We run autonomous vehicles for research and teaching at sea and in a test pool. We want a small winged underwater glider, one that travels by changing its buoyancy, to survey coastal water and try out control software.

1. Volume: two vehicles a year.
2. Depth: 100 m working depth in sea water. It must also run in a fresh-water pool after re-trimming by hand.
3. Travel: at least 0.25 m/s through the water, and a full turn inside a circle 80 m across.
4. Endurance: at least 100 dives to 100 m on one charge of its own battery.
5. Size and mass: no more than 2.3 m long and 2.3 m across the wings. No more than 45 kg, so that two people can launch it from a small boat. The wings come off with a hand key for transport.
6. Data: log depth, heading, heel, pitch and height above the bottom.
7. Surface contact: position fix, satellite messages and short-range radio. With the hull awash, the antenna must be at least 0.25 m above the water.
8. Recovery: after a leak, a dead main battery or a stopped controller it must begin to rise by itself within 10 minutes.
9. Handling: a 50 N knock at the tip of anything that sticks out must do no damage.
10. Fittings: use our stock of through-hull connectors, valves and vent plugs (7/16-20 UNF) and our depth sensors (G1/4).
11. Service: our own technicians open, charge and close it with ordinary hand tools.
12. Cost: parts and making no more than EUR 25,000 per vehicle at this volume. We will not pay for tooling that only pays back over hundreds of pieces.

# The design

**What 100 m and 45 kg demand**

The sea presses with 10 bar (1 MPa) at 100 m. A 45 kg limit allows a displacement of at most 44 L; I take about 40 L. Going from sea to fresh water loses about 1 kg of lift (40 L × 0.025), so trim must come in removable pieces. The design cases are full depth, the battery hanging on its drive with the hull on end, and 50 N at any tip.

**Decisions**

1. **One dry tube between two flooded fairings.** A fully sealed 2 m body would need pressure-proof ogives. Here only the part between the caps is dry: 200 mm across, 1,086 mm long, about 34 L. Wings, weights and other wet parts bring the total to about 40 L.

2. **A laminate tube, 11 mm wall.** Hoop stress is only 1 × 200 / (2 × 11) = 9 MPa, so buckling decides. I estimate collapse at 31 bar dry and round, and 17 bar soaked and out of round. An aluminium tube with a 5 mm wall weighs about the same and does not soak, but it can corrode unseen under the bonded wing roots. A wound glass-epoxy tube is stiffer but made to order. The cost aim favours stock phenolic tube, sawn, drilled in a jig and sealed with paint.

3. **Caps that the sea holds shut.** Depth presses each cap inward with about 24 kN (174 mm bore × 1 MPa). The eight M4 screws only keep it in place at the surface. Two 3.5 mm O-rings per cap run at about 20% squeeze. The 18 mm plate gives the UNF and G1/4 ports a full thread. Two jacking holes push a cap out.

4. **A piston moves the water.** An oil pump and bladder need a reservoir, a valve and a separate volume gauge. A piston's stroke is its own gauge. An 80 mm bore × 105 mm stroke gives 0.53 L, or ±2.7 N about neutral.
   - Load at depth: 5,027 mm² × 1 MPa = 5.0 kN.
   - A 60 mm bore would need a 187 mm stroke; a 110 mm bore would need 9.5 kN.
   - Speed: on a 20° path, 0.9 N drives the hull. With a drag coefficient of 0.5 on 0.031 m², that gives about 0.34 m/s.

5. **A self-locking screw pushes it.** With thread friction of 0.15, a Tr18 × 4 screw needs about 9.5 N·m at 5 kN. The 2:1 spur pair brings that to 4.8 N·m at the gearhead. At 1.5 mm/s this is 22 W, from a 60 W motor with a 100:1 head. The 4.5° lead angle holds without a brake or holding current.
   - Two 7201 bearings take the thrust, and four pillars return it to the front cap. At the drive's 8.5 kN peak each carries 2.1 kN. Their 4.6 mm stud relief then sees 128 MPa, below the yield of the 7075 tie bars, the stainless guide rods and the 7075 frame spacers, whose studs hold the thrust plate. Tightening adds to this: the preload must still be worked out, with the guide rods as the weakest.
   - From the sea inward the piston has a scraper, two X-rings at 12% squeeze and a wear band.

6. **The battery steers.** A rudder would give about 0.7 N at this speed, which could do, but it needs a wet actuator where the tail gets knocked. Moving the battery keeps every drive dry.
   - Energy: allow 2.3 Wh a dive (1.3 to empty, 0.3 to fill, 0.3 to glide, 0.4 for trim and radio), so 230 Wh for 100 dives. One 24 V, 9 Ah string holds 216 Wh and falls short. Two hold 432 Wh.
   - Pitch: the pack slides ±50 mm on a 16 mm bar. On end it weighs 90 N with its carriage; the Tr10 × 2 drive is rated at 250 N.
   - Roll: the cells' centre lies 38 mm below the axis, so 6.6 kg of cells heel the hull with up to 2.4 N·m at ±80°. The 60-tooth worm drive is rated at 6 N·m against a design load of 3, and holds by its 4.8° lead angle.

7. **Thin wings that unscrew.** Panels of 120 × 10 mm section give a 2 m span. In the glide they need a lift coefficient of only about 0.2. Two M4 screws hold each in a socket 60 mm deep. At 50 N on the tip the panel sees 50 × 834 / 1,330 = 31 MPa.

8. **A fixed mast, light enough to lift.** The antenna's base is 325 mm above the hull's crown. The mast, antenna and tip displace about 130 cm³ above the crown, the upper tail blade about 60, and the emptied ballast gives 264 cm³, so they can stand clear. The mast and the tail spine flood, because trapped air would shrink with depth and take lift away.

9. **A way up that trusts nothing else.** A 0.79 kg steel weight hangs on a burn wire and is pushed by a spring. Dropping it gives 0.69 kg of lift in water; a full ballast cylinder costs 0.27 kg. A separate board with its own 9 V battery fires on command, or 60 s after the controller's last heartbeat. The wire needs 26 C, which is 200 s at 0.13 A.

10. **Trim by plates.** Seven steel plates in the nose and four in the tail each weigh about 0.15 kg in water. Taking off seven suits fresh water. Their holes are off centre, so turning one over shifts the centre of gravity.

**Making two a year**

- Tail fairing, tail cone, wing roots, carrier, hatch and cell cradles: printed PA12, no tooling. A seam at 1,880 mm keeps the fairing 360 mm long, inside the printer.
- Nose: rotomoulded HDPE. At 500 mm it is too long for that printer, and it takes the knocks. It needs a simple mould, so shells for several years should be made in one run.
- Wings and tail blades: laminate strip, ball-milled from both sides.
- Caps, rings, cylinder, piston: turned 6061, with seal faces in one chucking. The cylinder bore is honed, hard anodised and polished.
- Frame plates: laser-cut 6061, with precise holes finished in one set-up.
- Bought: motors, lead screws, bearings, seals, cell sticks, sensors, modems, connectors, float.

**Leads across two moving joints**

- A slack loop crosses the roll joint. A coiled lead crosses the pitch joint and draws back into a cup.
- The fore-and-aft harness runs in a 16 mm conduit above the battery's sweep.
- The aft cap parts from the chassis at two plugs.

**Putting it together and opening it**

1. Bond end rings and wing roots to the tube on dowels.
2. Build ballast engine, battery, pitch drive and electronics onto the front cap as one chassis.
3. Slide the chassis in from the front on plastic skids and screw the cap down. Plug in and close the aft cap.
4. Fit nose weights and fairing, then bracket, spine, mast, carrier, tail weights and float. Add tail fairing, cone, hatch, drop weight and wings.
5. For charging, take off the hatch, switch plug, tail cone and tail fairing, then the aft cap. Drawing the chassis needs both ends open.

**Check against the brief**

- Volume, two a year: met; apart from the nose mould, no piece needs a dedicated mould.
- 100 m: to be tested; estimated margin is 1.7 with the tube soaked.
- Fresh water: met by removing seven weights; final trim in a tank.
- 0.25 m/s: to be tested; about 0.34 estimated.
- 80 m turning circle: to be tested.
- 100 dives: to be tested; 230 of 432 Wh estimated.
- Length and span: met, 2.02 m over the tail blades and 2.00 m.
- Mass: not yet shown; neutral in the sea at about 40 L means 41 kg (40 × 1.025), too close to 45 kg for an estimate. The parts' masses must be added up before release; to be weighed.
- Wings off with a key: met, two screws each.
- Logging: a depth sensor, tilt-compensated compass and altimeter give all five readings; recording them is the controller's job, to be tested.
- Position fix, satellite and radio: modules for all three are fitted; to be tested.
- Antenna height: met by geometry at 0.32 m; flotation to be tested.
- Rise within 10 minutes: to be tested; about 4.3 minutes from the last heartbeat with the burn wire in sea water. With the ballast cylinder full, the dropped weight can offset only about 0.4 L of leaked water; the buyer must say what leak rate is to be survived, and the weight be sized for it. In the fresh-water pool this need is missed: the burn current is far lower there and the wire lasts much longer. Before building, the burn wire must give way to a release that needs no salt, such as a cord melted by a heated wire, with a reserve battery strong enough to heat it under water, and that is kept from dropping the weight ashore; runs in pool and sea need a recovery line until it is tested in both waters. The model still has the burn wire and none of these changes.
- 50 N knock: to be tested. Wing, blade and mast see 31, 44 and 35 MPa; bonds and printed sockets need proving.
- Stock fittings: met; six ports are 7/16-20 UNF, the depth sensor's is G1/4.
- Hand-tool service: met, but charging means removing the tail and aft cap.
- Cost: not costed. Stock tube, printed parts, bought cell sticks and a stock net float serve it; the nose mould works against it. Before release the parts list must be priced, and the mould compared with a nose printed in two parts: that it pays back over a few vehicles isn't shown.

Still open, to be settled before release:
- The thrust and pitch bearings' outer rings are clamped without shims; each pair needs one, chosen at assembly.
- The encoder ring's glue line is thin; its seat must widen to a 0.15 mm gap, as the end rings have.
- The screws of the wings, hatch, carrier, tail fairing, tail cone and skids bear directly on PA12, without washers; they need washers or metal sleeves.
- The main board has pairs of like sockets with two, three, four and ten ways; their shape does not stop a swap. One of each pair must get a number of ways that no other socket there has.
- The ballast bridge may reach about 120 °C in 45 °C air and needs measuring; a heat path to the tray must be worked out.

design.py (build123d, millimetres) builds the pieces and their assembly, and ends with product, the parts list, where each made piece names the folder of its shop programs. Its other words: bodies: what moves as one, the first standing still; joins: how the copies of a body hold; joints: a tree, each at 0 in the pose drawn; stops: copies that meet at the end of a range; couples: gears, screws, belts and cables; cables: drawn only; order: each copy with the way it comes from, and how far; show: about six seconds of the product at work; yearly: how many are made in a year; spec: the ratings, loads, sizes and flows of such a product; drives: what moves each axis; balances: it walks, flies, swims or balances; unit: two parts of one bought reducer or screw. Part 1 of 4:

FILE: design.py
"""Buoyancy-driven research glider, 2 m class: a sealed tube between two flooded fairings, a piston ballast engine, and a battery that slides and swings to steer."""
from collections import namedtuple
from math import acos, asin, atan, cos, degrees, dist, pi, radians, sin, sqrt, tan

from build123d import *


# Hull frame: X to starboard, Y up, Z aft. A station (.._AT) is the distance aft of the nose tip; a spot is (x, y) in a cross-section.

# ---- Outside
LENGTH, HULL_D = 2000, 200
NOSE_L, NOSE_STRAIGHT, NOSE_TIP = 500, 45, 14
TUBE_L, RING_FLANGE = 1000, 10
TUBE_WALL = 11  # buckles at 31 bar dry and round, at 17 bar soaked and out of round; the sea presses with 10 at 100 m
TAIL_AT = NOSE_L + TUBE_L + 2 * RING_FLANGE
TAIL_L, TAIL_STRAIGHT, TAIL_TIP = LENGTH - TAIL_AT, 40, 10
CONE_AT = 1880  # seam between tail fairing and tail cone, which keeps the fairing inside the printer
NOSE_WALL, TAIL_WALL = 4.5, 3
SPAN, WING_AT, WING_CHORD, WING_T, WING_ROOT = 2000, 1085, 120, 10, 106
ROOT_SECTIONS = [(76, 160, 84, 12), (100, 150, 70, 11), (130, 136, 42, 5), (166, 130, 26, 0)]  # distance from the axis, chord, thickness, drop
ROOT_DOWELS, ROOT_DOWEL_SINK = (10, 110), 4  # from the leading edge; their holes go less than half through the tube's wall
WING_SCREWS, WING_SPOTFACE = [(20, 39), (20, 58)], 8  # from the panel's root and leading edge, on the underside
TAIL_SPAN, BLADE_AT, BLADE_CHORD, BLADE_T, BLADE_ROOT = 500, 1920, 100, 5, 5
FOIL_NOSE, FOIL_FLAT, FOIL_EDGE = 0.25, 0.55, 1  # where the flat of the section starts and ends, and its trailing edge
MAST_AT, MAST_D, MAST_WALL, MAST_TOP, MAST_TIP_L, MAST_TIP_D = 1568, 25, 2, 650, 90, 8
FOOT_D, FOOT_TOP = 29, 108  # the foot stands clear of the aft cap's face
HATCH_AT, HATCH_D = 1660, 88
SWITCH_AT, SWITCH_D, SWITCH_TOP = 1738, 40, 88
VENT_AT, VENT_HOLE, VENT_D = 270, 12, 16
CROWN_VENT_AT = 463  # lets out the air that would stay against the front cap
BOND, PRINT_PLAY, SLIP, EDGE, LEAD_IN = 0.15, 0.3, 0.1, 0.5, 0.4
PIN_PRESS, BEARING_PRESS, BUSH_PRESS = 0.02, 0.008, 0.06  # interference on the diameter; bearings sit on k5 and in N6 seats; polymer bushes are sold this much oversize

# ---- Pressure hull
SPIGOT_D, SPIGOT_L, SEAT_D, SEAT_L = 191.6, 25, 192, 34
RING_L, RING_BORE, RING_MOUTH, RING_MOUTH_L, RING_RAMP_D, RING_RAMP_L = 70, 174, 175.5, 18, 176, 4
DOWEL_D, DOWEL_L, DOWEL_HOLE = 3, 10, 3.1
RING_DOWEL_HOLE = 3.4  # ISO 273 medium: the spigot centres an end ring in the tube, and its dowel only clocks it
CAP_D, CAP_FLANGE, CAP_L, CAP_T, CAP_RECESS, CAP_PLAY, CAP_PCD = 191, 8, 48, 18, 156, 0.1, 183.5
CORD, GROOVE_W, GROOVE_DEPTH, CAP_GROOVES = 3.5, 4.8, 2.8, (31, 39)
FRONT_CAP_AT, AFT_CAP_AT = NOSE_L - SPIGOT_L - CAP_FLANGE, TAIL_AT + SPIGOT_L + CAP_FLANGE
FAIRING_ANGLES = range(0, 360, 60)
UNF, G_QUARTER = (11.11, 1.27), (13.16, 1.337)  # 7/16-20 UNF and G1/4: diameter, pitch
WATER_PORT, WATER_PITCH, STRAINER_BORE, FLOOD_HOLE = 24, 1.5, 20, 25
NOSE_PORT, NOSE_ANODE = (-64, -23), (64, -23)
ANTENNA_PORT, SWITCH_PORT, RELEASE_PORT, VENT_PORT, RELIEF_PORT = (42, 40), (-42, 40), (-58, 4), (42, -44), (-42, -44)
DEPTH_PORT, TAIL_ANODE = (56, 14), (0, -56)

# ---- Inside the fairings
BRACKET_W, BRACKET_T, BRACKET_LOW, BRACKET_TOP, BRACKET_SCREWS = 44, 30, -22, 72, [(x, y) for x in (-15, 15) for y in (-15, 24)]
FOOT_SPIGOT_D, FOOT_SPIGOT_L, FOOT_SOCKET, FOOT_BORE = 22, 17, 26, 16
COAX_Y, COAX_WINDOW, COAX_PLUG_D, COAX_PLUG_L = 39, 28, 14, 24  # the antenna's plug passes the foot's bore and turns astern in the window
MAST_FROM, TIP_SPIGOT = FOOT_TOP - FOOT_SOCKET, 15
SPINE_D, SPINE_WALL, SPINE_END, CONE_SCREW_AT, CONE_SCREW_Y = 25, 5, 1910, 1896, -25.5
CONE_SEAT_D, CONE_SEAT_L = 88, 12
VENT_BORE, SPINE_VENTS, ANTENNA_L = 4, (1600, 1794), 120  # spine and mast flood: trapped air would shrink with depth and cost half the ballast stroke
CARRIER_AT, CARRIER_L, CARRIER_D, CARRIER_SCREWS, CARRIER_SEAT = 1620, 150, 38, (15, 87), 18
POST_TOP, HATCH_SCREWS, HATCH_SEAT, SHELF_TOP, SHELF_T = 70, [(0, -13), (0, 13)], 88, 46, 4
POST_W, SHELF_WINDOW, SHELF_SLOT, SWITCH_SOCKET_L, GRIP_T = 16, 22, 5, 24, 6
DROP_D, DROP_L, DROP_TOP, DROP_POCKET, DROP_POCKET_L = 55, 45, -40, 22, 15
CUP_D, CUP_ROOF, CUP_L, CHUTE_FLARE, FLOOD_WINDOW = 66, 6, 12, 3, 14  # the chute widens by this angle from the cup to the skin
BURN_D, BURN_BORE, BURN_WIRE, BURN_BARE, BURN_SOCKET, BURN_FLOOR = 8, 9, 0.6, 3, (16, 14, 11), 3  # 7 mg of bare wire take 26 C: about 3 minutes at 0.13 A
BURN_SEAT, DROP_PLAY = 2, 0.5  # the bolt's shoulder seats in its socket before the weight meets the cup's roof: tightening puts no pull on the wire
CATHODE_D, CATHODE_Y = 30, 40
SPRING_WIRE, SPRING_D, SPRING_COILS, SPRING_FREE, SPRING_L = 1.6, 20, 6, 55, 25
SPRING_TOP = DROP_TOP - DROP_POCKET_L + SPRING_L
TRIM_D, TRIM_T, TRIM_OFFSET, TRIM_BORE, TRIM_STUDS = 90, 4, 6, 30, [(-30, 0), (30, 0)]
NOSE_TRIMS, TAIL_TRIMS = 7, 4  # 0.15 kg each in water: neutral in the sea at mid stroke, and level with the battery 4 ahead of mid travel; fresh water takes 3 and 1
FLOAT_D, FLOAT_L, FLOAT_BORE, TAIL_STUD_L = 100, 70, 25.4, 35  # the float lies between the studs and the cone; it carries half the tail's weights, so that both ends can shed some for fresh water
SOUNDER_AT, SOUNDER_D, SOUNDER_L, SOUNDER_Y, SOUNDER_SCREWS = 425, 36, 28, -54, [(-10, 0), (10, 0)]
ANGLE_W, ANGLE_LEG, ANGLE_REACH, ANGLE_SCREWS, SHEET_T, BEND_R = 44, 26, 60, [(-14, -70), (14, -70)], 2, 2

# ---- Ballast engine: 80 bore x 105 stroke = 0.53 L
BORE, STROKE, OVERRUN = 80, 105, 2
CYLINDER_D, CYLINDER_L, CYLINDER_FLANGE_D, CYLINDER_FLANGE_T, CYLINDER_PCD = 92, 142, 116, 8, 104
FACE_GROOVE_D, FACE_GROOVE_W, FACE_GROOVE_DEPTH = 91, 3.3, 1.9  # for O-ring 86 x 2.5
PISTON_D, PISTON_HEAD, PISTON_L, RAM_D, RAM_PLAY = 79.6, 35, 155, 45, 0.2
SCRAPER_Z, SCRAPER_W, SCRAPER_ROOT, BAND_Z, BAND_W, BAND_ROOT = 3, 4, 74, 24, 5.6, 77
SEAL_ZS, SEAL_CORD, SEAL_W, SEAL_DEPTH = (10, 17), 3.53, 4.2, 3.1  # glands for sliding X-rings, 12% squeeze
RAM_BORE, RAM_CROWN, RAM_BUSH_D = 20, 22, 50
BALLAST_D, BALLAST_LEAD, BALLAST_JOURNAL, COLLAR_T = 18, 4, 12, 3  # Tr18 x 4, DIN 103: the journal lies inside its root of 13.5
NUT_D, NUT_BODY, NUT_FLANGE_D, NUT_FLANGE_T, NUT_PCD = 28, 30, 46, 8, 36
DISC_D, DISC_FLATS, DISC_T, THRUST_T, PILLAR_D, PILLAR_L, SPACER_L, STUD_GRIP = 170, 148, 8, 10, 12, 142, 56, 10
PILOT_D, PILOT_SEAT, PILOT_PLAY, HEX_AF, HEX_L = 8, 2, 0.03, 11, 8
SKID_ANGLES, SKID_ARC, SKID_D, SKID_PCD, SKID_CHEEK = (62, 118, 242, 298), 9, 173.6, 158, 4
PILLARS = [(48, 48), (-48, 48), (-48, -48), (48, -48)]
CYLINDER_AT = FRONT_CAP_AT + CAP_T - OVERRUN
PISTON_AT = FRONT_CAP_AT + CAP_T + STROKE / 2
GUIDE_AT = FRONT_CAP_AT + CAP_T + PILLAR_L
CROSSHEAD_AT = PISTON_AT + PISTON_L
THRUST_AT = GUIDE_AT + DISC_T + PILLAR_L
B7201, B6805, B688, B626 = (12, 32, 10), (25, 37, 7), (8, 16, 5), (6, 19, 6)  # bore, outside, width
HOUSING_D, HOUSING_L, HOUSING_FLANGE_D, HOUSING_FLANGE_T, HOUSING_PCD, HOUSING_LIP_D, PLATE_T = 42, 24, 62, 5, 52, 26, 3
HOUSING_AT, RETAINER_T = THRUST_AT - HOUSING_FLANGE_T, 4
GEAR_MODULE, GEAR_TEETH, PINION_TEETH, GEAR_W, GEAR_HUB_L, GEAR_HUB_D, PINION_HUB_D, BACKLASH = 1.5, 48, 24, 12, 8, 18, 22, 0.1
GEAR_AT = HOUSING_AT + 2 * B7201[2]
KEY_W, KEY_L, KEY_SINK, KEYWAY_TOP = 4, 12, 2.5, 7.8  # DIN 6885 A 4 x 4
BALLAST_MOTOR, BIG_MOTOR_L, BIG_MOTOR_PCD, BIG_MOTOR_PILOT = (0, -GEAR_MODULE * (GEAR_TEETH + PINION_TEETH) / 2), 124, 35, 26
BALLAST_POT, BALLAST_SWITCH, HARNESS_HOLE, HARNESS_D = (0, 68), (-24, 57), (-68, 6), 20
POT_D, POT_L, POT_ROD_L, POT_COLLAR, SWITCH_L, SWITCH_GAP = 13, 128, 130, 1.5, 30, 2.5
PROBE_SIZE, PROBE_Y = (12, 7, 5), -82.8  # on the rim of either cap, 0.7 above the bilge

# ---- Moving mass
TRAVEL, SWING = 50, 80
FRONT_DISC_AT = THRUST_AT + THRUST_T + SPACER_L
BAR_D, BAR_PILOT, BAR_STUD, BAR_L, BUFFER_D, BUFFER_T = 16, 12, 13, 505, 28, 2
BAR_AT = FRONT_DISC_AT + DISC_T
AFT_DISC_AT = BAR_AT + BAR_L
GUIDE_BAR, GUIDE_BAR_D, CONDUIT, CONDUIT_D, CONDUIT_WALL = (19, 72), 10, (-19, 72), 16, 1
SLEEVE_AT = BAR_AT + BUFFER_T + TRAVEL
SLEEVE_L, SLEEVE_D, SLEEVE_BORE, SLEEVE_SEAT, SLEEVE_CLAMP_D, SLEEVE_BUSH_L = BAR_L - 2 * (BUFFER_T + TRAVEL), 28, 17, 18, 24, 20
CELL_D, STICK_L, BUTTON_L, LINK_T, LINK_W = 33.3, 303, 0.7, 0.3, 8  # five cells IEC 61951-2 HR33/62, 33 at most, and their sleeve; sticks are sold to length within 1
CELL_PITCH = 33.5
PACK_AT, PACK_PLATE_T, PACK_LIP, PACK_LIP_D, PACK_FLOAT = SLEEVE_AT + 7, 10, 2.5, 33, 0.2
CRADLE_FLOOR, CRADLE_H, CRADLE_WALL, ROD_D = 2, 17, 1.6, 8
CRADLE_PROUD = 1.5  # beyond the pack plate, so that only plastic can touch the end ring
PAD_T, PAD_FITTED = 6, 4  # foam, squeezed by a third
ROD_L = PAD_FITTED + STICK_L + 2 * (BUTTON_L + LINK_T + CRADLE_FLOOR)
PACK_END = PACK_AT + ROD_L + 2 * PACK_PLATE_T
CELL_POLAR = [(1, 60), (2, 60), (sqrt(3), 30), (2, 0), (1, -60), (2, -60), (sqrt(3), -30), (1, 0)]  # cell pitches out, degrees from the keel; two strings of four
ROD_POLAR = [(77, 43), (77, -43), (38, 100), (38, -100)]
STOP_R, STOP_D, STOP_L, STOP_SINK = 43, 6, 30, 8  # the pins meet at 82 degrees
WORM_MODULE, WHEEL_TEETH, WORM_D, WORM_L, WORM_PLAY = 1, 60, 12, 16, 0.04
WHEEL_W, WHEEL_HUB_L, WHEEL_HUB_D, WHEEL_BORE, WHEEL_PCD, WHEEL_PILOT = 10, 13, 55, 27, 47, 2
WORM_ANGLE = degrees(asin(WORM_MODULE / WORM_D))
WORM_LEAD = pi * WORM_MODULE / cos(radians(WORM_ANGLE))
WORM_Y, WORM_AT = (WORM_D + WHEEL_TEETH * WORM_LEAD / pi) / 2, PACK_END + WHEEL_HUB_L + WHEEL_W / 2
WORM_SPAN, WORM_HUB_D, WORM_NECK_D, WORM_HUB_X, WORM_SET_X = 18, 10.4, 9, 12, 15
BLOCK_FROM, BLOCK_TO, BLOCK_LOW, BLOCK_TOP, BLOCK_NOSE, BLOCK_WEB, BLOCK_FOOT = -26, 24, -10, 12, 11, 9, 19  # about the worm's centre
BLOCK_SCREWS, ROLL_PLATE_SCREWS = [(-10, 1), (10, 1)], [(-15, -5), (-15, 7)]
CARRIAGE_AT, CARRIAGE_T, CLAMP_W, CLAMP_LOW, CLAMP_SCREW_Y, CLAMP_SLIT = WORM_AT + BLOCK_FOOT, 10, 20, -28, -21, 2
ENCODER_D, ENCODER_BORE, ENCODER_T, ENCODER_SINK, READ_HEAD, READ_HEAD_SCREWS, READ_LEAD = 40, 29, 3, 1, (20, 0), [(0, -6), (0, 6)], (44, 14)
SMALL_MOTOR_D, SMALL_SHAFT_D, SMALL_SHAFT_L, SMALL_MOTOR_PILOT, SMALL_MOTOR_SCREWS = 25, 4, 15, 7, [(0, -8.5), (0, 8.5)]
ROLL_MOTOR_L, PITCH_MOTOR_L, SHAFT_FLAT = 43, 58, 1.5
PITCH_SCREW, PITCH_D, PITCH_LEAD, PITCH_NUT_D, PITCH_NUT_L, PITCH_NUT_FLANGE = (0, 58), 10, 2, 18, 20, 5  # Tr10 x 2, DIN 103
PITCH_NUT_SCREWS, PITCH_POSTS = [(0, -14), (0, 14)], [(0, -17), (0, 17)]
PITCH_BLOCK_T, PITCH_SINK, PITCH_LIP_D, PITCH_SPACER_L, COUPLING_D, COUPLING_L = 14, 2, 15, 27, 14, 18
PITCH_BLOCK_AT = AFT_DISC_AT + DISC_T
PITCH_PLATE_AT = PITCH_BLOCK_AT + PITCH_BLOCK_T + PITCH_SPACER_L
COUPLING_AT = PITCH_BLOCK_AT + PITCH_BLOCK_T + 5
PITCH_POT, PITCH_FORE_SWITCH, PITCH_AFT_SWITCH = (-42, 52), (0, -22), (-36, 28)
COIL_SPOT, COIL_WINDOW, COIL_CUP_BORE, COIL_CUP_L, COIL_CUP_END, COIL_TURNS = (42, 32), 54, 49, 72, 3, 4
COIL_EXIT, COIL_HOLE_D, COIL_D, GROMMET_LIP = (-5, -15), 12, 6, 1.5
CATALYST, CATALYST_D, CATALYST_L = (-60, 26), 18, 30
STEADY_D, STEADY_TIP_D, STEADY_SOCKET = 16, 12, 12
STEADY_L = AFT_CAP_AT - CAP_T + STEADY_SOCKET - 2 - PITCH_BLOCK_AT
TERMINAL, TERMINAL_SCREWS, JUNCTION, JUNCTION_SCREWS = (46, 30), [(-9, 0), (9, 0)], (-40, 14), [(0, -18), (0, 18)]

# ---- Electronics
TRAY_Y, TRAY_W, TRAY_L, TRAY_SIDE, TRAY_FRONT_W, TRAY_FRONT, TRAY_SCREWS = -34, 132, 136, 14, 100, 28, [(-36, -55), (36, -55)]
BOARD_W, BOARD_L, BOARD_T, BOARD_CORNER, BOARD_AT, STANDOFF_L = 120, 122, 1.6, 3, 1437, 10
BOARD_SCREWS = [(x, y) for x in (-54, 54) for y in (-55, 55)] + [(-20, 0)]
MODULES = {"Radio modem": (36, 60, (40, 56, 12)), "Satellite modem": (-36, 60, (41, 45, 13)), "Compass": (0, 116, (33, 30, 10)), "Diplexer": (38, 115, (32, 24, 10))}  # place under the tray, size
MODULE_SCREWS = [(-12, 0), (12, 0)]
FUSE_BOARD, FUSE_BOARD_W, FUSE_BOARD_H, FUSE_BOARD_SCREWS, FUSE_BOARD_GAP = (0, -64), 60, 28, [(-25, -6), (25, -6)], 5
STRING_PADS, BATTERY_SOCKET = [(21, 9), (0, -3), (-21, 9), (14, 9)], (-3, 7)  # on the fuse board: plus and minus of either string
THERMISTOR_PADS = [(26.5, 9.5), (-26.5, 9.5)]
ABORT_BOARD, ABORT_W, ABORT_H, ABORT_SCREWS = (0, 42), 64, 46, [(-27, 0), (27, 0)]
RESERVE, RESERVE_SIZE, RESERVE_SCREWS = (0, -28), (64, 28, 20), [(-28, 0), (28, 0)]
# Sockets of the main board (y runs forward) and of the abort board: reference, ways, place.
# The radio's, which carries 12 V, alone has five ways, so that it is not mistaken for those of the 5 V modules.
SOCKETS = {
    "carriage": ("J1", 10, (37, -13)), "ballast motor": ("J2", 2, (-19, 41)), "fore sensors": ("J3", 10, (-19, 53)), "pitch motor": ("J4", 2, (22, -39)),
    "pitch pot": ("J5", 3, (-42, -43)), "pitch switch": ("J6", 3, (-36, 27)), "stern": ("J7", 10, (-26, -54)), "charge": ("J8", 6, (41, -42)),
    "radio": ("J9", 5, (37, -54)), "satellite": ("J10", 4, (-50, -32)), "compass": ("J11", 4, (20, -54)),
}
ABORT_SOCKETS = {"reserve": ("J1", 3, (-19, -17)), "watch": ("J2", 4, (0, -17)), "burn": ("J3", 2, (20, -17))}
BATTERY_WAYS = 6
SOCKET_PITCH, POWER_PITCH, SOCKET_H = 2.5, 3.96, 10  # JST XH; the carriage's and the battery's are JST VH

COARSE = {3: 0.5, 4: 0.7, 5: 0.8, 6: 1.0, 8: 1.25}
CLEAR = {3: 3.4, 4: 4.5, 5: 5.5, 6: 6.6}
HULL = Plane(origin=(0, -LENGTH / 2, TAIL_SPAN / 2), x_dir=(-1, 0, 0), z_dir=(0, 1, 0))
AFT, FORE, UP, DOWN, STARBOARD, PORT = (0, 0, 1), (0, 0, -1), (0, 1, 0), (0, -1, 0), (1, 0, 0), (-1, 0, 0)
ON_BASE, FROM_TOP = (Align.CENTER, Align.CENTER, Align.MIN), (Align.CENTER, Align.CENTER, Align.MAX)


# ================ Drafting aids
def facing(origin, way):
    """A plane whose z points along way; y stays up where it can."""
    across = Vector(UP).cross(Vector(way))
    return Plane(origin=origin, x_dir=across if across.length > 1e-6 else STARBOARD, z_dir=way)


def at(station, spot=(0, 0), way=AFT):
    return HULL.location * facing((*spot, station), way).location


def outward(angle):
    return cos(radians(angle)), sin(radians(angle)), 0


def radial(r, angle, z):
    return facing(Vector(outward(angle)) * r + Vector(0, 0, z), outward(angle))


def top(z):
    return Plane.XY.offset(z)


def under(z=0):
    return Plane(origin=(0, 0, z), x_dir=STARBOARD, z_dir=FORE)


def circle_of(pcd, count, first=0):
    return [(pcd / 2 * cos(a), pcd / 2 * sin(a)) for k in range(count) for a in [radians(first + 360 * k / count)]]


def about(centre, spots):
    return [(centre[0] + x, centre[1] + y) for x, y in spots]


def flipped(spots, side=1):
    """Spots of a piece as its under face has them; side -1 for a piece that is fitted facing forward."""
    return [(side * x, -y) for x, y in spots]


def from_keel(r, angle):
    return r * sin(radians(angle)), -r * cos(radians(angle))


def step(d, z0, z1, start=0.0, end=0.0):
    """One diameter of a turned profile as (d, z) points, with a chamfer at either end; in a bore the chamfers are negative."""
    points = [(d - 2 * start, z0), (d, z0 + abs(start)), (d, z1 - abs(end)), (d - 2 * end, z1)]
    return list(dict.fromkeys(points))


def half_section(outside, inside=None):
    inside = inside or step(0, outside[0][1], outside[-1][1])
    with BuildSketch(Plane.XZ) as section:
        Polygon(*[(d / 2, z) for d, z in dict.fromkeys(outside + inside[::-1])], align=None)
    return section.sketch


def round_piece(outside, inside=None, holes=()):
    with BuildPart() as piece:
        revolve(half_section(outside, inside), Axis.Z)
        make_holes(holes)
    return piece.part


def tube(d, bore, length):
    return round_piece(step(d, 0, length), step(bore, 0, length))


def belted(*lobes):
    """The outline that a belt takes round these circles (x, y, r), given anticlockwise."""
    touches = []
    for (x0, y0, r0), (x1, y1, r1) in zip(lobes, lobes[1:] + lobes[:1]):
        run = Vector(x1 - x0, y1 - y0)
        normal = run.normalized().rotate(Axis.Z, -degrees(acos((r0 - r1) / run.length)))
        touches.append((Vector(x0, y0) + normal * r0, Vector(x1, y1) + normal * r1))
    with BuildSketch() as outline:
        with BuildLine():
            for (a, b), (c, _) in zip(touches, touches[1:] + touches[:1]):
                Line(a, b)
                TangentArc(b, c, tangent=b - a)
        make_face()
    return outline.sketch


def flat_piece(outline, thickness, holes=()):
    with BuildPart() as piece:
        extrude(outline, thickness, dir=AFT)
        make_holes(holes)
    return piece.part


# A set of like holes in one face. kind: drill, tap, fit (reamed or bored H7, with a lead-in) or pocket; mouth: countersink.
Holes = namedtuple("Holes", "kind face spots d depth blind pitch mouth")
CENTRE, SHALLOW = [(0, 0)], 0.6


def drilled(face, spots, d, depth, blind=False, mouth=0):
    return Holes("drill", face, spots, d, depth, blind, 0, mouth)


def tapped(face, spots, d, depth, blind=False, pitch=0):
    return Holes("tap", face, spots, d, depth, blind, pitch or COARSE[d], 0)


def fitted(face, spots, d, depth, blind=False):
    return Holes("fit", face, spots, d, depth, blind, 0, d + 2 * LEAD_IN)


def pocketed(face, spots, d, depth):
    return Holes("pocket", face, spots, d, depth, True, 0, 0)


def core_of(holes):
    """Diameter and full depth of the drilled hole: a blind thread is drilled three pitches deeper, or the share of them that blind says."""
    return round(holes.d - holes.pitch, 1), holes.depth + 3 * holes.pitch * holes.blind


def make_holes(table):
    for holes in table:
        core, deep = core_of(holes)
        with Locations(holes.face), Locations(*holes.spots):
            Cylinder(holes.d / 2, holes.depth, align=FROM_TOP, mode=Mode.SUBTRACT)
            if holes.mouth:
                Cone(holes.d / 2, holes.mouth / 2, (holes.mouth - holes.d) / 2, align=FROM_TOP, mode=Mode.SUBTRACT)
            if holes.blind and holes.kind in ("drill", "tap"):
                Cylinder(core / 2, deep, align=FROM_TOP, mode=Mode.SUBTRACT)
                with Locations((0, 0, -deep)):
                    Cone(0, core / 2, core / 2 / tan(radians(59)), align=FROM_TOP, mode=Mode.SUBTRACT)


def ogive_arc(length, straight, tip):
    """Radius of the arc that runs from the cylinder to the rounded tip."""
    r = HULL_D / 2
    return ((length - straight - tip) ** 2 + r * r - tip * tip) / (2 * (r - tip))


def ogive(length, straight, tip, wall=0.0, start=0.0):
    """Half section of a fairing, wall inside its skin, from z = start to the tip."""
    r, arc = HULL_D / 2 - wall, ogive_arc(length, straight, tip)
    tip_centre = Vector(0, length - tip)
    blend = tip_centre + (tip_centre - Vector(HULL_D / 2 - arc, straight)).normalized() * (tip - wall)
    with BuildSketch(Plane.XZ) as section:
        with BuildLine():
            Polyline((0, length - wall), (0, start), (r, start), (r, straight))
            RadiusArc((r, straight), blend, wall - arc)
            RadiusArc(blend, (0, length - wall), wall - tip)
        make_face()
    return section.sketch


def foil(chord, thickness, play=0.0):
    """Symmetric section in the YZ plane, leading edge at y = 0: an elliptic nose, a flat and a tapered tail."""
    nose, flat, half, edge = FOIL_NOSE * chord, FOIL_FLAT * chord, thickness / 2 + play, FOIL_EDGE / 2 + play
    with BuildSketch(Plane.YZ) as section:
        with Locations((nose, 0)):
            Ellipse(nose + play, half)
        split(bisect_by=Plane.YZ.offset(nose), keep=Keep.BOTTOM)
        with BuildLine():
            Polyline((flat, half), (nose, half), (nose, -half), (flat, -half))
            TangentArc((flat, -half), (chord + play, -edge), tangent=(1, 0))
            Line((chord + play, -edge), (chord + play, edge))
            TangentArc((flat, half), (chord + play, edge), tangent=(1, 0))
        make_face()
    return section.sketch


def involute_teeth(module, count, backlash, helix=0.0):
    """Outline of a 20 degree gear with a tooth on +X."""
    r = module * count / 2 / cos(radians(helix))
    angle = atan(tan(radians(20)) / cos(radians(helix)))
    base, root, tip = r * cos(angle), r - 1.25 * module, r + module
    half = lambda rho: (pi * r / count - backlash) / (2 * r) + tan(angle) - angle - tan(a := acos(min(base / rho, 1))) + a
    point = lambda rho, turn: (rho * cos(turn), rho * sin(turn))
    radii = [root + (tip - root) * k / 4 for k in range(5)]
    with BuildSketch() as outline:
        with BuildLine():
            for turn in (2 * pi * k / count for k in range(count)):
                Spline(*[point(rho, turn - half(rho)) for rho in radii])
                ThreePointArc(point(tip, turn - half(tip)), point(tip, turn), point(tip, turn + half(tip)))
                Spline(*[point(rho, turn + half(rho)) for rho in radii[::-1]])
                ThreePointArc(point(root, turn + half(root)), point(root, turn + pi / count), point(root, turn + 2 * pi / count - half(root)))
        make_face()
    return outline.sketch


# ================ Pressure hull
TUBE_BORE = HULL_D - 2 * TUBE_WALL
CAP_SCREWS = circle_of(CAP_PCD, 8, 22.5)
CAP_DOWEL, RING_DOWEL, JACKING_HOLES = (0, CAP_PCD / 2), (0, (HULL_D - TUBE_WALL) / 2), circle_of(CAP_PCD, 2)
TUBE_AT = NOSE_L + RING_FLANGE
TUBE_HOLES = [
    drilled(under(), flipped([RING_DOWEL]), RING_DOWEL_HOLE, DOWEL_L / 2 + 1, True),
    drilled(top(TUBE_L), [RING_DOWEL], RING_DOWEL_HOLE, DOWEL_L / 2 + 1, True),
    *[drilled(radial(HULL_D / 2, a, WING_AT + y - TUBE_AT), CENTRE, DOWEL_HOLE, ROOT_DOWEL_SINK + 0.2, True) for a in (0, 180) for y in ROOT_DOWELS],
]
RING_OUT = step(SPIGOT_D, 0, SPIGOT_L, 1) + step(HULL_D, SPIGOT_L, SPIGOT_L + RING_FLANGE) + step(TUBE_BORE - 2 * BOND, SPIGOT_L + RING_FLANGE, RING_L, 0, LEAD_IN)
RING_RAMP = [(RING_BORE, RING_L - RING_RAMP_L), (RING_RAMP_D, RING_L)]
RING_IN = step(RING_MOUTH, 0, RING_MOUTH_L, -EDGE) + [(RING_BORE, RING_MOUTH_L + 3), *RING_RAMP]
RING_HOLES = [
    tapped(under(), CAP_SCREWS, 4, 10, True),
    fitted(under(), flipped([CAP_DOWEL]), DOWEL_D - PIN_PRESS, DOWEL_L / 2, True),
    fitted(top(SPIGOT_L + RING_FLANGE), [RING_DOWEL], DOWEL_D - PIN_PRESS, DOWEL_L / 2, True),
    *[tapped(radial(SPIGOT_D / 2, a, SPIGOT_L / 2), CENTRE, 4, 5, SHALLOW) for a in FAIRING_ANGLES],
]
PLUG_D, CAP_GROOVE_D = RING_BORE - CAP_PLAY, RING_BORE - 2 * GROOVE_DEPTH
CAP_OUT = step(CAP_D, 0, CAP_FLANGE, 1) + [(PLUG_D, CAP_FLANGE)]
for groove in CAP_GROOVES:
    CAP_OUT += [(PLUG_D, groove), *step(CAP_GROOVE_D, groove, groove + GROOVE_W), (PLUG_D, groove + GROOVE_W)]
CAP_OUT += [(PLUG_D, CAP_L - 2), (PLUG_D - 1.5, CAP_L)]
CAP_HOLLOW = step(CAP_RECESS, CAP_T, CAP_L, 0, -1)
FRONT_CAP_IN = step(WATER_PORT, 0, CAP_T - OVERRUN) + step(CYLINDER_FLANGE_D, CAP_T - OVERRUN, CAP_T, 0, -EDGE) + CAP_HOLLOW
AFT_CAP_IN = step(0, 0, CAP_T) + CAP_HOLLOW
CYLINDER_SCREWS = circle_of(CYLINDER_PCD, 6)
# The dowel lets a cap seat one way only; two hatch screws in the jacking holes push it out of its O-rings' grip.
FLANGE_HOLES = [drilled(under(), CAP_SCREWS, CLEAR[4], CAP_FLANGE), drilled(under(), flipped([CAP_DOWEL]), DOWEL_HOLE, CAP_FLANGE), tapped(under(), JACKING_HOLES, 4, CAP_FLANGE)]
WATER_THREAD = tapped(under(), CENTRE, WATER_PORT, CAP_T + 1, pitch=WATER_PITCH)
FRONT_CAP_HOLES = FLANGE_HOLES + [
    tapped(top(CAP_T - OVERRUN), CYLINDER_SCREWS, 5, 9, True),
    tapped(top(CAP_T), PILLARS, 6, STUD_GRIP + 1.5, SHALLOW),
    fitted(top(CAP_T), PILLARS, PILOT_D, PILOT_SEAT, True),
    tapped(under(), flipped([*TRIM_STUDS, NOSE_ANODE]), 5, 10, True),
    tapped(under(), flipped(ANGLE_SCREWS), 4, 10, True),
    tapped(under(), flipped([NOSE_PORT]), UNF[0], CAP_T, pitch=UNF[1]),
]
AFT_CAP_HOLES = FLANGE_HOLES + [
    fitted(top(CAP_T), CENTRE, STEADY_TIP_D, STEADY_SOCKET, True)._replace(mouth=STEADY_D),
    tapped(top(CAP_T), about(ABORT_BOARD, ABORT_SCREWS) + about(RESERVE, RESERVE_SCREWS), 3, 7, True),
    tapped(under(), flipped([*BRACKET_SCREWS, TAIL_ANODE], -1), 5, 11.5, True),
    tapped(under(), flipped([ANTENNA_PORT, SWITCH_PORT, RELEASE_PORT, VENT_PORT, RELIEF_PORT], -1), UNF[0], CAP_T, pitch=UNF[1]),
    tapped(under(), flipped([DEPTH_PORT], -1), G_QUARTER[0], CAP_T, pitch=G_QUARTER[1]),
]


def make_pressure_tube():
    """Sealed with epoxy paint; one jig drills the blind holes that clock both rings and place both wing roots."""
    return round_piece(step(HULL_D, 0, TUBE_L), step(TUBE_BORE, 0, TUBE_L), TUBE_HOLES)


def make_end_ring():
    """Bonded into the tube. The fairing's screw holes are blind, so that the O-rings pass a smooth bore; the ramp lifts the chassis' skids."""
    return round_piece(RING_OUT, RING_IN, RING_HOLES)


def make_front_cap():
    return round_piece(CAP_OUT, FRONT_CAP_IN, FRONT_CAP_HOLES)


def make_aft_cap():
    return round_piece(CAP_OUT, AFT_CAP_IN, AFT_CAP_HOLES)


# ================ Fairings, wings, tail and mast
NOSE, TAIL = (NOSE_L, NOSE_STRAIGHT, NOSE_TIP), (TAIL_L, TAIL_STRAIGHT, TAIL_TIP)
FAIRING_HOLES = [drilled(radial(HULL_D / 2, a, SPIGOT_L / 2), CENTRE, CLEAR[4], 6, mouth=9.3) for a in FAIRING_ANGLES]


def on_nose(station, side):
    """The plane that touches the nose at this station, on top (1) or below (-1)."""
    arc = ogive_arc(*NOSE)
    lean = asin(max(NOSE_L - station - NOSE_STRAIGHT, 0) / arc)
    return Plane(origin=(0, side * (HULL_D / 2 - arc * (1 - cos(lean))), NOSE_L - station), x_dir=STARBOARD, z_dir=(0, side * cos(lean), sin(lean)))


NOSE_HOLES = FAIRING_HOLES + [drilled(on_nose(VENT_AT, 1), CENTRE, VENT_HOLE, 8), drilled(on_nose(SOUNDER_AT, -1), CENTRE, FLOOD_HOLE, 8), drilled(on_nose(CROWN_VENT_AT, 1), CENTRE, VENT_BORE, 8)]


def make_nose_fairing():
    """Floods through the hole under the altimeter and vents at the top."""
    with BuildPart() as nose:
        revolve(ogive(*NOSE), Axis.Z)
        revolve(ogive(*NOSE, NOSE_WALL), Axis.Z, mode=Mode.SUBTRACT)
        Cylinder(SEAT_D / 2, SEAT_L + 5, align=ON_BASE, mode=Mode.SUBTRACT)
        make_holes(NOSE_HOLES)
    return nose.part


def make_tail_fairing():
    """Slotted ahead of the mast, so that it slides off astern while the mast and its lead stay on."""
    end = CONE_AT - TAIL_AT
    with BuildPart() as room:
        revolve(ogive(*TAIL, TAIL_WALL), Axis.Z)
        revolve(half_section(step(SEAT_D, 0, SEAT_L + 5) + step(HULL_D, SEAT_L + 5, end - CONE_SEAT_L) + step(CONE_SEAT_D, end - CONE_SEAT_L, TAIL_L)), Axis.Z, mode=Mode.INTERSECT)
    with BuildPart() as fairing:
        revolve(ogive(*TAIL), Axis.Z)
        split(bisect_by=top(end), keep=Keep.BOTTOM)
        add(room.part, mode=Mode.SUBTRACT)
        with BuildSketch(radial(HULL_D / 2, 90, 0)):
            SlotCenterToCenter(2 * (MAST_AT - TAIL_AT), FOOT_D + 2, rotation=90)
        extrude(amount=-HULL_D / 4, mode=Mode.SUBTRACT)
        make_holes(FAIRING_HOLES)
        for station, d, angle in ((HATCH_AT, HATCH_D + 2, 90), (SWITCH_AT, SWITCH_D + 2, 90), (HATCH_AT, CUP_D - 2, -90)):
            make_holes([drilled(radial(HULL_D / 2, angle, station - TAIL_AT), CENTRE, d, HULL_D / 4)])
    return fairing.part


BLADE_PLACES = [Rot(0, 0, a) * facing((BLADE_ROOT, 0, BLADE_AT), DOWN).location for a in (0, 90, 180, 270)]  # the lower fin mirrors the upper


def make_tail_cone():
    """Closes the tail fairing, sits on the spine and holds the four blades in bonded slots."""
    start = CONE_AT - TAIL_AT
    with BuildPart() as cone:
        revolve(ogive(*TAIL), Axis.Z)
        split(bisect_by=top(start), keep=Keep.TOP)
        revolve(half_section(step(CONE_SEAT_D - 2 * PRINT_PLAY, start - CONE_SEAT_L, start, 1)), Axis.Z)
        revolve(half_section(step(SPINE_D + PRINT_PLAY, start - CONE_SEAT_L, SPINE_END - TAIL_AT + 1, -1)), Axis.Z, mode=Mode.SUBTRACT)
        for place in BLADE_PLACES:
            extrude(Pos(0, 0, -TAIL_AT) * place * foil(BLADE_CHORD, BLADE_T, 1.5 * BOND), HULL_D / 4, dir=Plane(place).x_dir, mode=Mode.SUBTRACT)
        keel = radial(HULL_D / 2, -90, CONE_SCREW_AT - TAIL_AT)
        make_holes([pocketed(keel, CENTRE, 9, HULL_D / 2 + CONE_SCREW_Y), drilled(keel, CENTRE, CLEAR[5], HULL_D / 2)])
    return cone.part


WING_L, BLADE_L = SPAN / 2 - WING_ROOT, TAIL_SPAN / 2 - BLADE_ROOT
WING_HOLES = [tapped(top(WING_T / 2), WING_SCREWS, 4, WING_T)]


def make_wing():
    with BuildPart() as wing:
        extrude(foil(WING_CHORD, WING_T), WING_L, dir=STARBOARD)
        make_holes(WING_HOLES)
    return wing.part


def make_tail_blade():
    with BuildPart() as blade:
        extrude(foil(BLADE_CHORD, BLADE_T), BLADE_L, dir=STARBOARD)
    return blade.part


def make_starboard_root():
    """A shoe bonded to the tube over 150 x 80, with a socket for the wing; two dowels set its place and incidence; z points down."""
    with BuildPart() as root:
        for x, chord, thickness, drop in ROOT_SECTIONS:
            with BuildSketch(Plane.YZ.offset(x)), Locations((WING_CHORD / 2, drop)):
                Ellipse(chord / 2, thickness / 2)
        loft()
        Cylinder(HULL_D / 2 + BOND, 4 * WING_CHORD, rotation=(90, 0, 0), mode=Mode.SUBTRACT)
        extrude(Pos(WING_ROOT, 0, 0) * foil(WING_CHORD, WING_T, PRINT_PLAY), HULL_D / 2, dir=STARBOARD, mode=Mode.SUBTRACT)
        make_holes([drilled(facing((WING_ROOT, y, 0), STARBOARD), CENTRE, DOWEL_D + PRINT_PLAY, DOWEL_L) for y in ROOT_DOWELS])
        screws = about((WING_ROOT, 0), WING_SCREWS)
        make_holes([pocketed(top(HULL_D / 4), screws, 9, HULL_D / 4 - WING_SPOTFACE), drilled(top(WING_SPOTFACE), screws, CLEAR[4], WING_SPOTFACE)])
    return root.part


def make_port_root():
    with BuildPart() as root:
        add(mirror(make_starboard_root(), Plane.YZ, mode=Mode.PRIVATE))
    return root.part


SPINE_L = SPINE_END - AFT_CAP_AT
SPINE_HOLES = [
    *[drilled(radial(SPINE_D / 2, 90, station - AFT_CAP_AT), CENTRE, VENT_BORE, SPINE_D) for station in SPINE_VENTS],
    drilled(radial(SPINE_D / 2, 0, BRACKET_T / 2), CENTRE, CLEAR[5], SPINE_D),
    *[tapped(radial(SPINE_D / 2, 0, CARRIER_AT + z - AFT_CAP_AT), CENTRE, 4, SPINE_WALL + 1) for z in CARRIER_SCREWS],
    tapped(radial(SPINE_D / 2, -90, CONE_SCREW_AT - AFT_CAP_AT), CENTRE, 4, SPINE_WALL + 1),
]


def make_spine():
    return round_piece(step(SPINE_D, 0, SPINE_L), step(SPINE_D - 2 * SPINE_WALL, 0, SPINE_L), SPINE_HOLES)


FOOT_SCREW_Y = BRACKET_TOP - FOOT_SPIGOT_L / 2
BRACKET_HOLES = [
    fitted(top(BRACKET_T), CENTRE, SPINE_D + SLIP, BRACKET_T),
    drilled(top(BRACKET_T), BRACKET_SCREWS, CLEAR[5], BRACKET_T),
    pocketed(top(BRACKET_T), [(0, COAX_Y)], COAX_WINDOW, BRACKET_T - 6),
    fitted(radial(BRACKET_TOP, 90, BRACKET_T / 2), CENTRE, FOOT_SPIGOT_D, FOOT_SPIGOT_L + 0.5, True),
    tapped(facing((BRACKET_W / 2, FOOT_SCREW_Y, BRACKET_T / 2), STARBOARD), CENTRE, 4, (BRACKET_W - FOOT_BORE) / 2),
    drilled(radial(BRACKET_TOP, 90, BRACKET_T / 2), CENTRE, FOOT_BORE, BRACKET_TOP - COAX_Y),
    drilled(radial(BRACKET_W / 2, 0, BRACKET_T / 2), CENTRE, CLEAR[5], BRACKET_W / 2),
    tapped(radial(BRACKET_W / 2, 180, BRACKET_T / 2), CENTRE, 5, BRACKET_W / 2),
]


def bracket_outline():
    with BuildSketch() as outline, Locations((0, (BRACKET_TOP + BRACKET_LOW) / 2)):
        RectangleRounded(BRACKET_W, BRACKET_TOP - BRACKET_LOW, 4)
    return outline.sketch


def make_stern_bracket():
    """Screwed to the aft cap: socket of the spine and of the mast, whose lead comes out astern."""
    return flat_piece(bracket_outline(), BRACKET_T, BRACKET_HOLES)


BURN_SOCKET_Y = SPRING_TOP + BURN_FLOOR


def make_tail_carrier():
    """Sits on the spine; carries the hatch and the switch socket above, the drop weight below and trim weights behind.
    Both sockets go in sideways with their leads and plugs on; a window across the cup lets the sea to the burn wire and its gas away."""
    hatch, switch, reach = HATCH_AT - CARRIER_AT, SWITCH_AT - CARRIER_AT, HULL_D / 2 + DROP_TOP - CUP_L
    cup, roof = radial(CUP_L - DROP_TOP, -90, hatch), radial(-DROP_TOP - CUP_ROOF, -90, hatch)
    with BuildPart() as chute:
        with BuildSketch(roof):
            Circle(CUP_D / 2)
        extrude(amount=HULL_D / 2)
        revolve(Pos(0, 0, TAIL_AT - CARRIER_AT) * ogive(*TAIL, TAIL_WALL + 1.5), Axis.Z, mode=Mode.INTERSECT)
        with Locations(cup):
            Cone((DROP_D + 1) / 2, (DROP_D + 1) / 2 + reach * tan(radians(CHUTE_FLARE)), reach, align=ON_BASE, mode=Mode.SUBTRACT)
    with BuildPart() as carrier:
        Cylinder(CARRIER_D / 2, CARRIER_L, align=ON_BASE)
        with BuildSketch(top(CARRIER_L)):
            SlotCenterToCenter(dist(*TRIM_STUDS), 18)
        extrude(amount=-10)
        with BuildSketch(radial(POST_TOP, 90, hatch)):
            SlotCenterToCenter(dist(*HATCH_SCREWS), POST_W, rotation=90)
        extrude(amount=-POST_TOP)
        with BuildSketch(radial(SHELF_TOP, 90, switch)):
            RectangleRounded(28, 36, 3)
        extrude(amount=-SHELF_TOP)
        with BuildSketch(facing((0, SHELF_TOP - SHELF_T - SHELF_WINDOW / 2, switch), STARBOARD)):
            RectangleRounded(28, SHELF_WINDOW, 2)
        extrude(amount=CARRIER_D, both=True, mode=Mode.SUBTRACT)
        with Locations((0, SHELF_TOP, switch)):
            Box(CARRIER_D, SHELF_T + 1, SHELF_SLOT, align=(Align.MAX, Align.MAX, Align.CENTER), mode=Mode.SUBTRACT)
        add(chute.part)
        with BuildSketch(roof):
            Circle(DROP_POCKET / 2 + 5)
        extrude(amount=DROP_TOP + CUP_ROOF)
        with Locations((0, DROP_TOP, hatch)):
            Box(2 * CUP_D, SPRING_TOP - DROP_TOP, FLOOD_WINDOW, align=(Align.CENTER, Align.MIN, Align.CENTER), mode=Mode.SUBTRACT)
        with Locations((BURN_SOCKET[0] / 2, BURN_SOCKET_Y, hatch)):
            Box(CUP_D, BURN_SOCKET[2] + PRINT_PLAY, BURN_SOCKET[1] + PRINT_PLAY, align=(Align.MAX, Align.MIN, Align.CENTER), mode=Mode.SUBTRACT)
        make_holes([
            drilled(top(CARRIER_L), CENTRE, SPINE_D + PRINT_PLAY, CARRIER_L, mouth=SPINE_D + 2),
            drilled(top(CARRIER_L), TRIM_STUDS, 6, 10),
            pocketed(radial(POST_TOP, 90, hatch), HATCH_SCREWS, 5, 10),
            drilled(radial(SHELF_TOP, 90, switch), CENTRE, 12 + PRINT_PLAY, SHELF_T),
            pocketed(cup, CENTRE, DROP_D + 1, CUP_L + DROP_PLAY),
            pocketed(cup, CENTRE, DROP_POCKET, CUP_L + SPRING_TOP - DROP_TOP),
            drilled(radial(-SPRING_TOP, -90, hatch), CENTRE, BURN_BORE, BURN_FLOOR),
            pocketed(facing((-POST_W / 2, CATHODE_Y, hatch), PORT), CENTRE, 5, 9),
            *[pocketed(radial(CARRIER_D / 2, 0, z), CENTRE, 9, CARRIER_D / 2 - CARRIER_SEAT) for z in CARRIER_SCREWS],
            *[drilled(radial(CARRIER_D / 2, 0, z), CENTRE, CLEAR[4], CARRIER_D / 2) for z in CARRIER_SCREWS],
        ])
    return carrier.part


def make_hatch():
    """Flush with the tail fairing; opens the flooded tail for rinsing and for a look at the plugs."""
    crown = radial(HULL_D / 2, 90, HATCH_AT - TAIL_AT)
    with BuildPart() as stem:
        with BuildSketch(crown):
            SlotCenterToCenter(dist(*HATCH_SCREWS), POST_W, rotation=90)
        extrude(amount=POST_TOP - HULL_D / 2)
        revolve(ogive(*TAIL, TAIL_WALL / 2), Axis.Z, mode=Mode.INTERSECT)
    with BuildPart() as hatch:
        with BuildSketch(crown):
            Circle(HATCH_D / 2)
        extrude(amount=-HULL_D / 4)
        revolve(ogive(*TAIL), Axis.Z, mode=Mode.INTERSECT)
        revolve(ogive(*TAIL, TAIL_WALL), Axis.Z, mode=Mode.SUBTRACT)
        add(stem.part)
        make_holes([pocketed(crown, HATCH_SCREWS, 8, HULL_D / 2 - HATCH_SEAT), drilled(crown, HATCH_SCREWS, CLEAR[4], HULL_D / 2)])
    return hatch.part


MAST_L, MAST_BORE = MAST_TOP - MAST_TIP_L - MAST_FROM, MAST_D - 2 * MAST_WALL
FOOT_L = FOOT_TOP - BRACKET_TOP
FOOT_OUT = step(FOOT_SPIGOT_D - SLIP, -FOOT_SPIGOT_L, 0, 1) + step(FOOT_D, 0, FOOT_L, 0, EDGE)
FOOT_IN = step(FOOT_BORE, -FOOT_SPIGOT_L, FOOT_L - FOOT_SOCKET) + step(MAST_D + 2 * BOND, FOOT_L - FOOT_SOCKET, FOOT_L, 0, -EDGE)
FOOT_HOLES = [drilled(radial(FOOT_SPIGOT_D / 2, 0, FOOT_SCREW_Y - BRACKET_TOP), CENTRE, 4.2, FOOT_SPIGOT_D / 4)]


def make_mast_foot():
    """Plugs into the bracket, where one screw pins it: the mast lifts off with its lead and plug."""
    return round_piece(FOOT_OUT, FOOT_IN, FOOT_HOLES)


MAST_HOLES = [drilled(radial(MAST_D / 2, -90, MAST_L - TIP_SPIGOT - ANTENNA_L - VENT_BORE), CENTRE, VENT_BORE, MAST_WALL + 1)]  # on the aft side, under the antenna


def make_mast():
    return round_piece(step(MAST_D, 0, MAST_L), step(MAST_BORE, 0, MAST_L), MAST_HOLES)


def make_mast_tip():
    with BuildPart() as tip:
        revolve(half_section(step(MAST_BORE - 3 * BOND, -TIP_SPIGOT, 0, 1) + [(MAST_D, 0), (MAST_TIP_D, MAST_TIP_L)]), Axis.Z)
        fillet(tip.edges().sort_by(Axis.Z)[-1], MAST_TIP_D / 2 - 0.5)
    return tip.part


DROP_OUT = step(DROP_D, 0, DROP_L, 1, 1)
DROP_IN = step(DROP_POCKET, 0, DROP_POCKET_L, -EDGE) + step(BURN_BORE, DROP_POCKET_L, DROP_L)


def make_drop_weight():
    """0.8 kg; the spring throws it out when the burn bolt has corroded through."""
    return round_piece(DROP_OUT, DROP_IN)


def make_release_spring():
    return tube(SPRING_D, SPRING_D - 2 * SPRING_WIRE, SPRING_L)


def cathode_outline():
    with BuildSketch() as outline:
        Circle(CATHODE_D / 2)
        Circle(CLEAR[4] / 2, mode=Mode.SUBTRACT)
    return outline.sketch

def make_cathode():
    """Bare in the flooded tail: the burn current returns through the sea to it. Its screw holds the lead's lug."""
    return flat_piece(cathode_outline(), SHEET_T)


def trim_outline():
    with BuildSketch() as outline:
        with Locations((0, TRIM_OFFSET)):
            Circle(TRIM_D / 2)
        Circle(TRIM_BORE / 2, mode=Mode.SUBTRACT)
        with Locations(*TRIM_STUDS):
            Circle(CLEAR[5] / 2, mode=Mode.SUBTRACT)
    return outline.sketch


def make_trim_weight():
    """Its hole is off centre: turning weights over sets the height of the centre of gravity."""
    return flat_piece(trim_outline(), TRIM_T)


def bent_section(plane, reach, leg):
    """Section of a sheet bent up at x = 0: reach along +x, leg along +y."""
    with BuildSketch(plane) as section:
        with BuildLine():
            FilletPolyline((reach, 0), (0, 0), (0, leg), radius=BEND_R + SHEET_T)
            FilletPolyline((reach, SHEET_T), (SHEET_T, SHEET_T), (SHEET_T, leg), radius=BEND_R)
            Line((reach, 0), (reach, SHEET_T))
            Line((0, leg), (SHEET_T, leg))
        make_face()
    return section.sketch


ANGLE_HOLES = [(x, SOUNDER_Y + SHEET_T - y) for x, y in ANGLE_SCREWS]
SOUNDER_HOLES = about((0, FRONT_CAP_AT - SOUNDER_AT), SOUNDER_SCREWS)


def make_altimeter_bracket():
    with BuildPart() as bracket:
        extrude(bent_section(Plane.YZ, ANGLE_REACH, ANGLE_LEG), ANGLE_W / 2, both=True)
        make_holes([drilled(Plane.XZ, ANGLE_HOLES, CLEAR[4], SHEET_T), drilled(top(SHEET_T), SOUNDER_HOLES, CLEAR[4], SHEET_T)])
    return bracket.part


# ================ Ballast engine
CYLINDER_OUT = step(CYLINDER_FLANGE_D - SLIP, 0, CYLINDER_FLANGE_T, EDGE, EDGE) + step(CYLINDER_D, CYLINDER_FLANGE_T, CYLINDER_L, 0, EDGE)
CYLINDER_IN = step(BORE, 0, CYLINDER_L - 4) + [(BORE + 2.2, CYLINDER_L)]
CYLINDER_HOLES = [drilled(under(), CYLINDER_SCREWS, CLEAR[5], CYLINDER_FLANGE_T)]


def make_cylinder():
    with BuildPart() as cylinder:
        revolve(half_section(CYLINDER_OUT, CYLINDER_IN), Axis.Z)
        revolve(half_section(step(FACE_GROOVE_D, 0, FACE_GROOVE_DEPTH), step(FACE_GROOVE_D - 2 * FACE_GROOVE_W, 0, FACE_GROOVE_DEPTH)), Axis.Z, mode=Mode.SUBTRACT)
        make_holes(CYLINDER_HOLES)
    return cylinder.part


SEAL_ROOT = BORE - 2 * SEAL_DEPTH
PISTON_OUT = [(PISTON_D - 2, 0), (PISTON_D, 1)]
for root, groove, width in ((SCRAPER_ROOT, SCRAPER_Z, SCRAPER_W), *[(SEAL_ROOT, z, SEAL_W) for z in SEAL_ZS], (BAND_ROOT, BAND_Z, BAND_W)):
    PISTON_OUT += [(PISTON_D, groove), *step(root, groove, groove + width), (PISTON_D, groove + width)]
PISTON_OUT += [(PISTON_D, PISTON_HEAD - EDGE), (PISTON_D - 2 * EDGE, PISTON_HEAD), *step(RAM_D - RAM_PLAY, PISTON_HEAD, PISTON_L, 0, EDGE)]
NUT_SEAT = PISTON_L - NUT_BODY + DISC_T - 2
PISTON_IN = step(0, 0, RAM_CROWN) + step(RAM_BORE, RAM_CROWN, NUT_SEAT) + step(NUT_D, NUT_SEAT, PISTON_L, 0, -EDGE)
NUT_SCREWS = circle_of(NUT_PCD, 4, 45)
PISTON_HOLES = [tapped(top(PISTON_L), NUT_SCREWS, 4, 11, True)]


def make_piston():
    """Head and hollow ram in one; the screw reaches into the ram. From the sea inward: scraper, two X-rings, wear band."""
    return round_piece(PISTON_OUT, PISTON_IN, PISTON_HOLES)


def pillar_profile(length, plate):
    """An M6 stud, its relief, the pilot that passes a plate and enters the piece before, and the body."""
    pilot = plate + PILOT_SEAT - 0.2
    return step(6, -plate - STUD_GRIP, -pilot - 1.5, 0.8) + step(4.6, -pilot - 1.5, -pilot) + step(PILOT_D - PILOT_PLAY, -pilot, 0, 0.3) + step(PILLAR_D, 0, length, 0, 0.3)


def pillar_holes(length):
    """The thread for the next stud, and the seat of its pilot."""
    return [tapped(top(length), CENTRE, 6, STUD_GRIP + 2, True), fitted(top(length), CENTRE, PILOT_D, PILOT_SEAT, True)._replace(mouth=0)]


def pillar_hexagon():
    with BuildSketch() as outline:
        RegularPolygon(HEX_AF / 2, 6, major_radius=False)
    return outline.sketch


TIE_BAR, GUIDE_ROD, FRAME_SPACER = (PILLAR_L, 0), (PILLAR_L, DISC_T), (SPACER_L, THRUST_T)


def make_pillar(length, plate):
    """A socket wrench drives it by the hexagon on its end."""
    with BuildPart() as pillar:
        revolve(half_section(pillar_profile(length, plate)), Axis.Z)
        with BuildSketch(top(length)):
            Circle(PILLAR_D)
            add(pillar_hexagon(), mode=Mode.SUBTRACT)
        extrude(amount=-HEX_L, mode=Mode.SUBTRACT)
        make_holes(pillar_holes(length))
    return pillar.part


def disc_outline(*windows):
    """A frame disc that passes the end ring, with two flats to grip, and round windows (x, y, d) for cables and lightness."""
    with BuildSketch() as outline:
        Circle(DISC_D / 2)
        Rectangle(DISC_FLATS, 2 * DISC_D, mode=Mode.INTERSECT)
        for x, y, d in windows:
            with Locations((x, y)):
                Circle(d / 2, mode=Mode.SUBTRACT)
    return outline.sketch


SKID_SCREWS = [tuple(Vector(outward(a)) * SKID_PCD / 2)[:2] for a in SKID_ANGLES]


def make_skid():
    """Straddles the rim of a frame disc, so that only plastic slides on the tube and on the O-rings' seat; z = 0 on top of its cheek."""
    seat, rim, foot, slot = DISC_D / 2, SKID_D / 2, SKID_PCD / 2 - SKID_CHEEK, THRUST_T + PRINT_PLAY
    with BuildPart() as skid:
        with BuildSketch(Plane.XZ.rotated((0, 0, -SKID_ARC / 2))):
            Polygon((foot, 0), (foot, -SKID_CHEEK), (seat - 1, -SKID_CHEEK), (rim, 0), (rim, slot), (seat - 1, slot + SKID_CHEEK),
                    (seat - 2, slot + SKID_CHEEK), (seat - 2, slot), (seat, slot), (seat, 0), align=None)
        revolve(axis=Axis.Z, revolution_arc=SKID_ARC)
        make_holes([drilled(top(0), [(SKID_PCD / 2, 0)], CLEAR[3], SKID_CHEEK)])
    return skid.part


GUIDE_WINDOWS = [(*HARNESS_HOLE, HARNESS_D), (52, 0, 28), (8, -62, 30)]
GUIDE_HOLES = [
    fitted(top(DISC_T), CENTRE, RAM_BUSH_D, DISC_T),
    fitted(top(DISC_T), PILLARS, PILOT_D, DISC_T),
    tapped(top(DISC_T), [BALLAST_POT], 10, DISC_T, pitch=1),
    tapped(top(DISC_T), [BALLAST_SWITCH], 8, DISC_T, pitch=1),
    tapped(top(DISC_T), SKID_SCREWS, 3, DISC_T),
]


def make_guide_plate():
    """Guides the ram and is the piston's aft stop."""
    return flat_piece(disc_outline(*GUIDE_WINDOWS), DISC_T, GUIDE_HOLES)


HOUSING_SCREWS, BIG_MOTOR_SCREWS = circle_of(HOUSING_PCD, 8, 22.5), circle_of(BIG_MOTOR_PCD, 4, 45)
THRUST_WINDOWS = [(*HARNESS_HOLE, HARNESS_D), (50, 0, 28), (12, 58, 28)]
THRUST_HOLES = [
    fitted(top(THRUST_T), CENTRE, HOUSING_D, THRUST_T),
    fitted(top(THRUST_T), [BALLAST_MOTOR], BIG_MOTOR_PILOT, THRUST_T),
    fitted(top(THRUST_T), PILLARS, PILOT_D, THRUST_T),
    tapped(top(THRUST_T), SKID_SCREWS, 3, THRUST_T),
    drilled(top(THRUST_T), about(BALLAST_MOTOR, BIG_MOTOR_SCREWS), CLEAR[4], THRUST_T),
    tapped(top(THRUST_T), HOUSING_SCREWS, 4, THRUST_T),
    tapped(top(THRUST_T), [BALLAST_SWITCH], 8, THRUST_T, pitch=1),
]


def make_thrust_plate():
    """Takes the sea's push on the piston, 5 kN at 100 m, back to the cap through the four pillars."""
    return flat_piece(disc_outline(*THRUST_WINDOWS), THRUST_T, THRUST_HOLES)


CROSSHEAD_LOBES = [(0, 0, 25), (*PILLARS[0], 12), (*BALLAST_POT, 8), (*PILLARS[1], 12)]
CROSSHEAD_HOLES = [
    fitted(top(DISC_T), CENTRE, NUT_D, DISC_T),
    fitted(top(DISC_T), PILLARS[:2], PILLAR_D + 2, DISC_T),
    drilled(top(DISC_T), [*NUT_SCREWS, BALLAST_POT], CLEAR[4], DISC_T),
]


def make_crosshead():
    """Keeps nut and piston from turning, and works the potentiometer and both end switches. Its bushes have play, and take only the torque."""
    return flat_piece(belted(*CROSSHEAD_LOBES), DISC_T, CROSSHEAD_HOLES)


HOUSING_OUT = step(HOUSING_FLANGE_D, 0, HOUSING_FLANGE_T, EDGE) + step(HOUSING_D - SLIP / 2, HOUSING_FLANGE_T, HOUSING_L, 0, 1)
HOUSING_IN = step(B7201[1], 0, 2 * B7201[2], -EDGE) + step(HOUSING_LIP_D, 2 * B7201[2], HOUSING_L)
HOUSING_HOLES = [drilled(under(), HOUSING_SCREWS, CLEAR[4], HOUSING_FLANGE_T)]
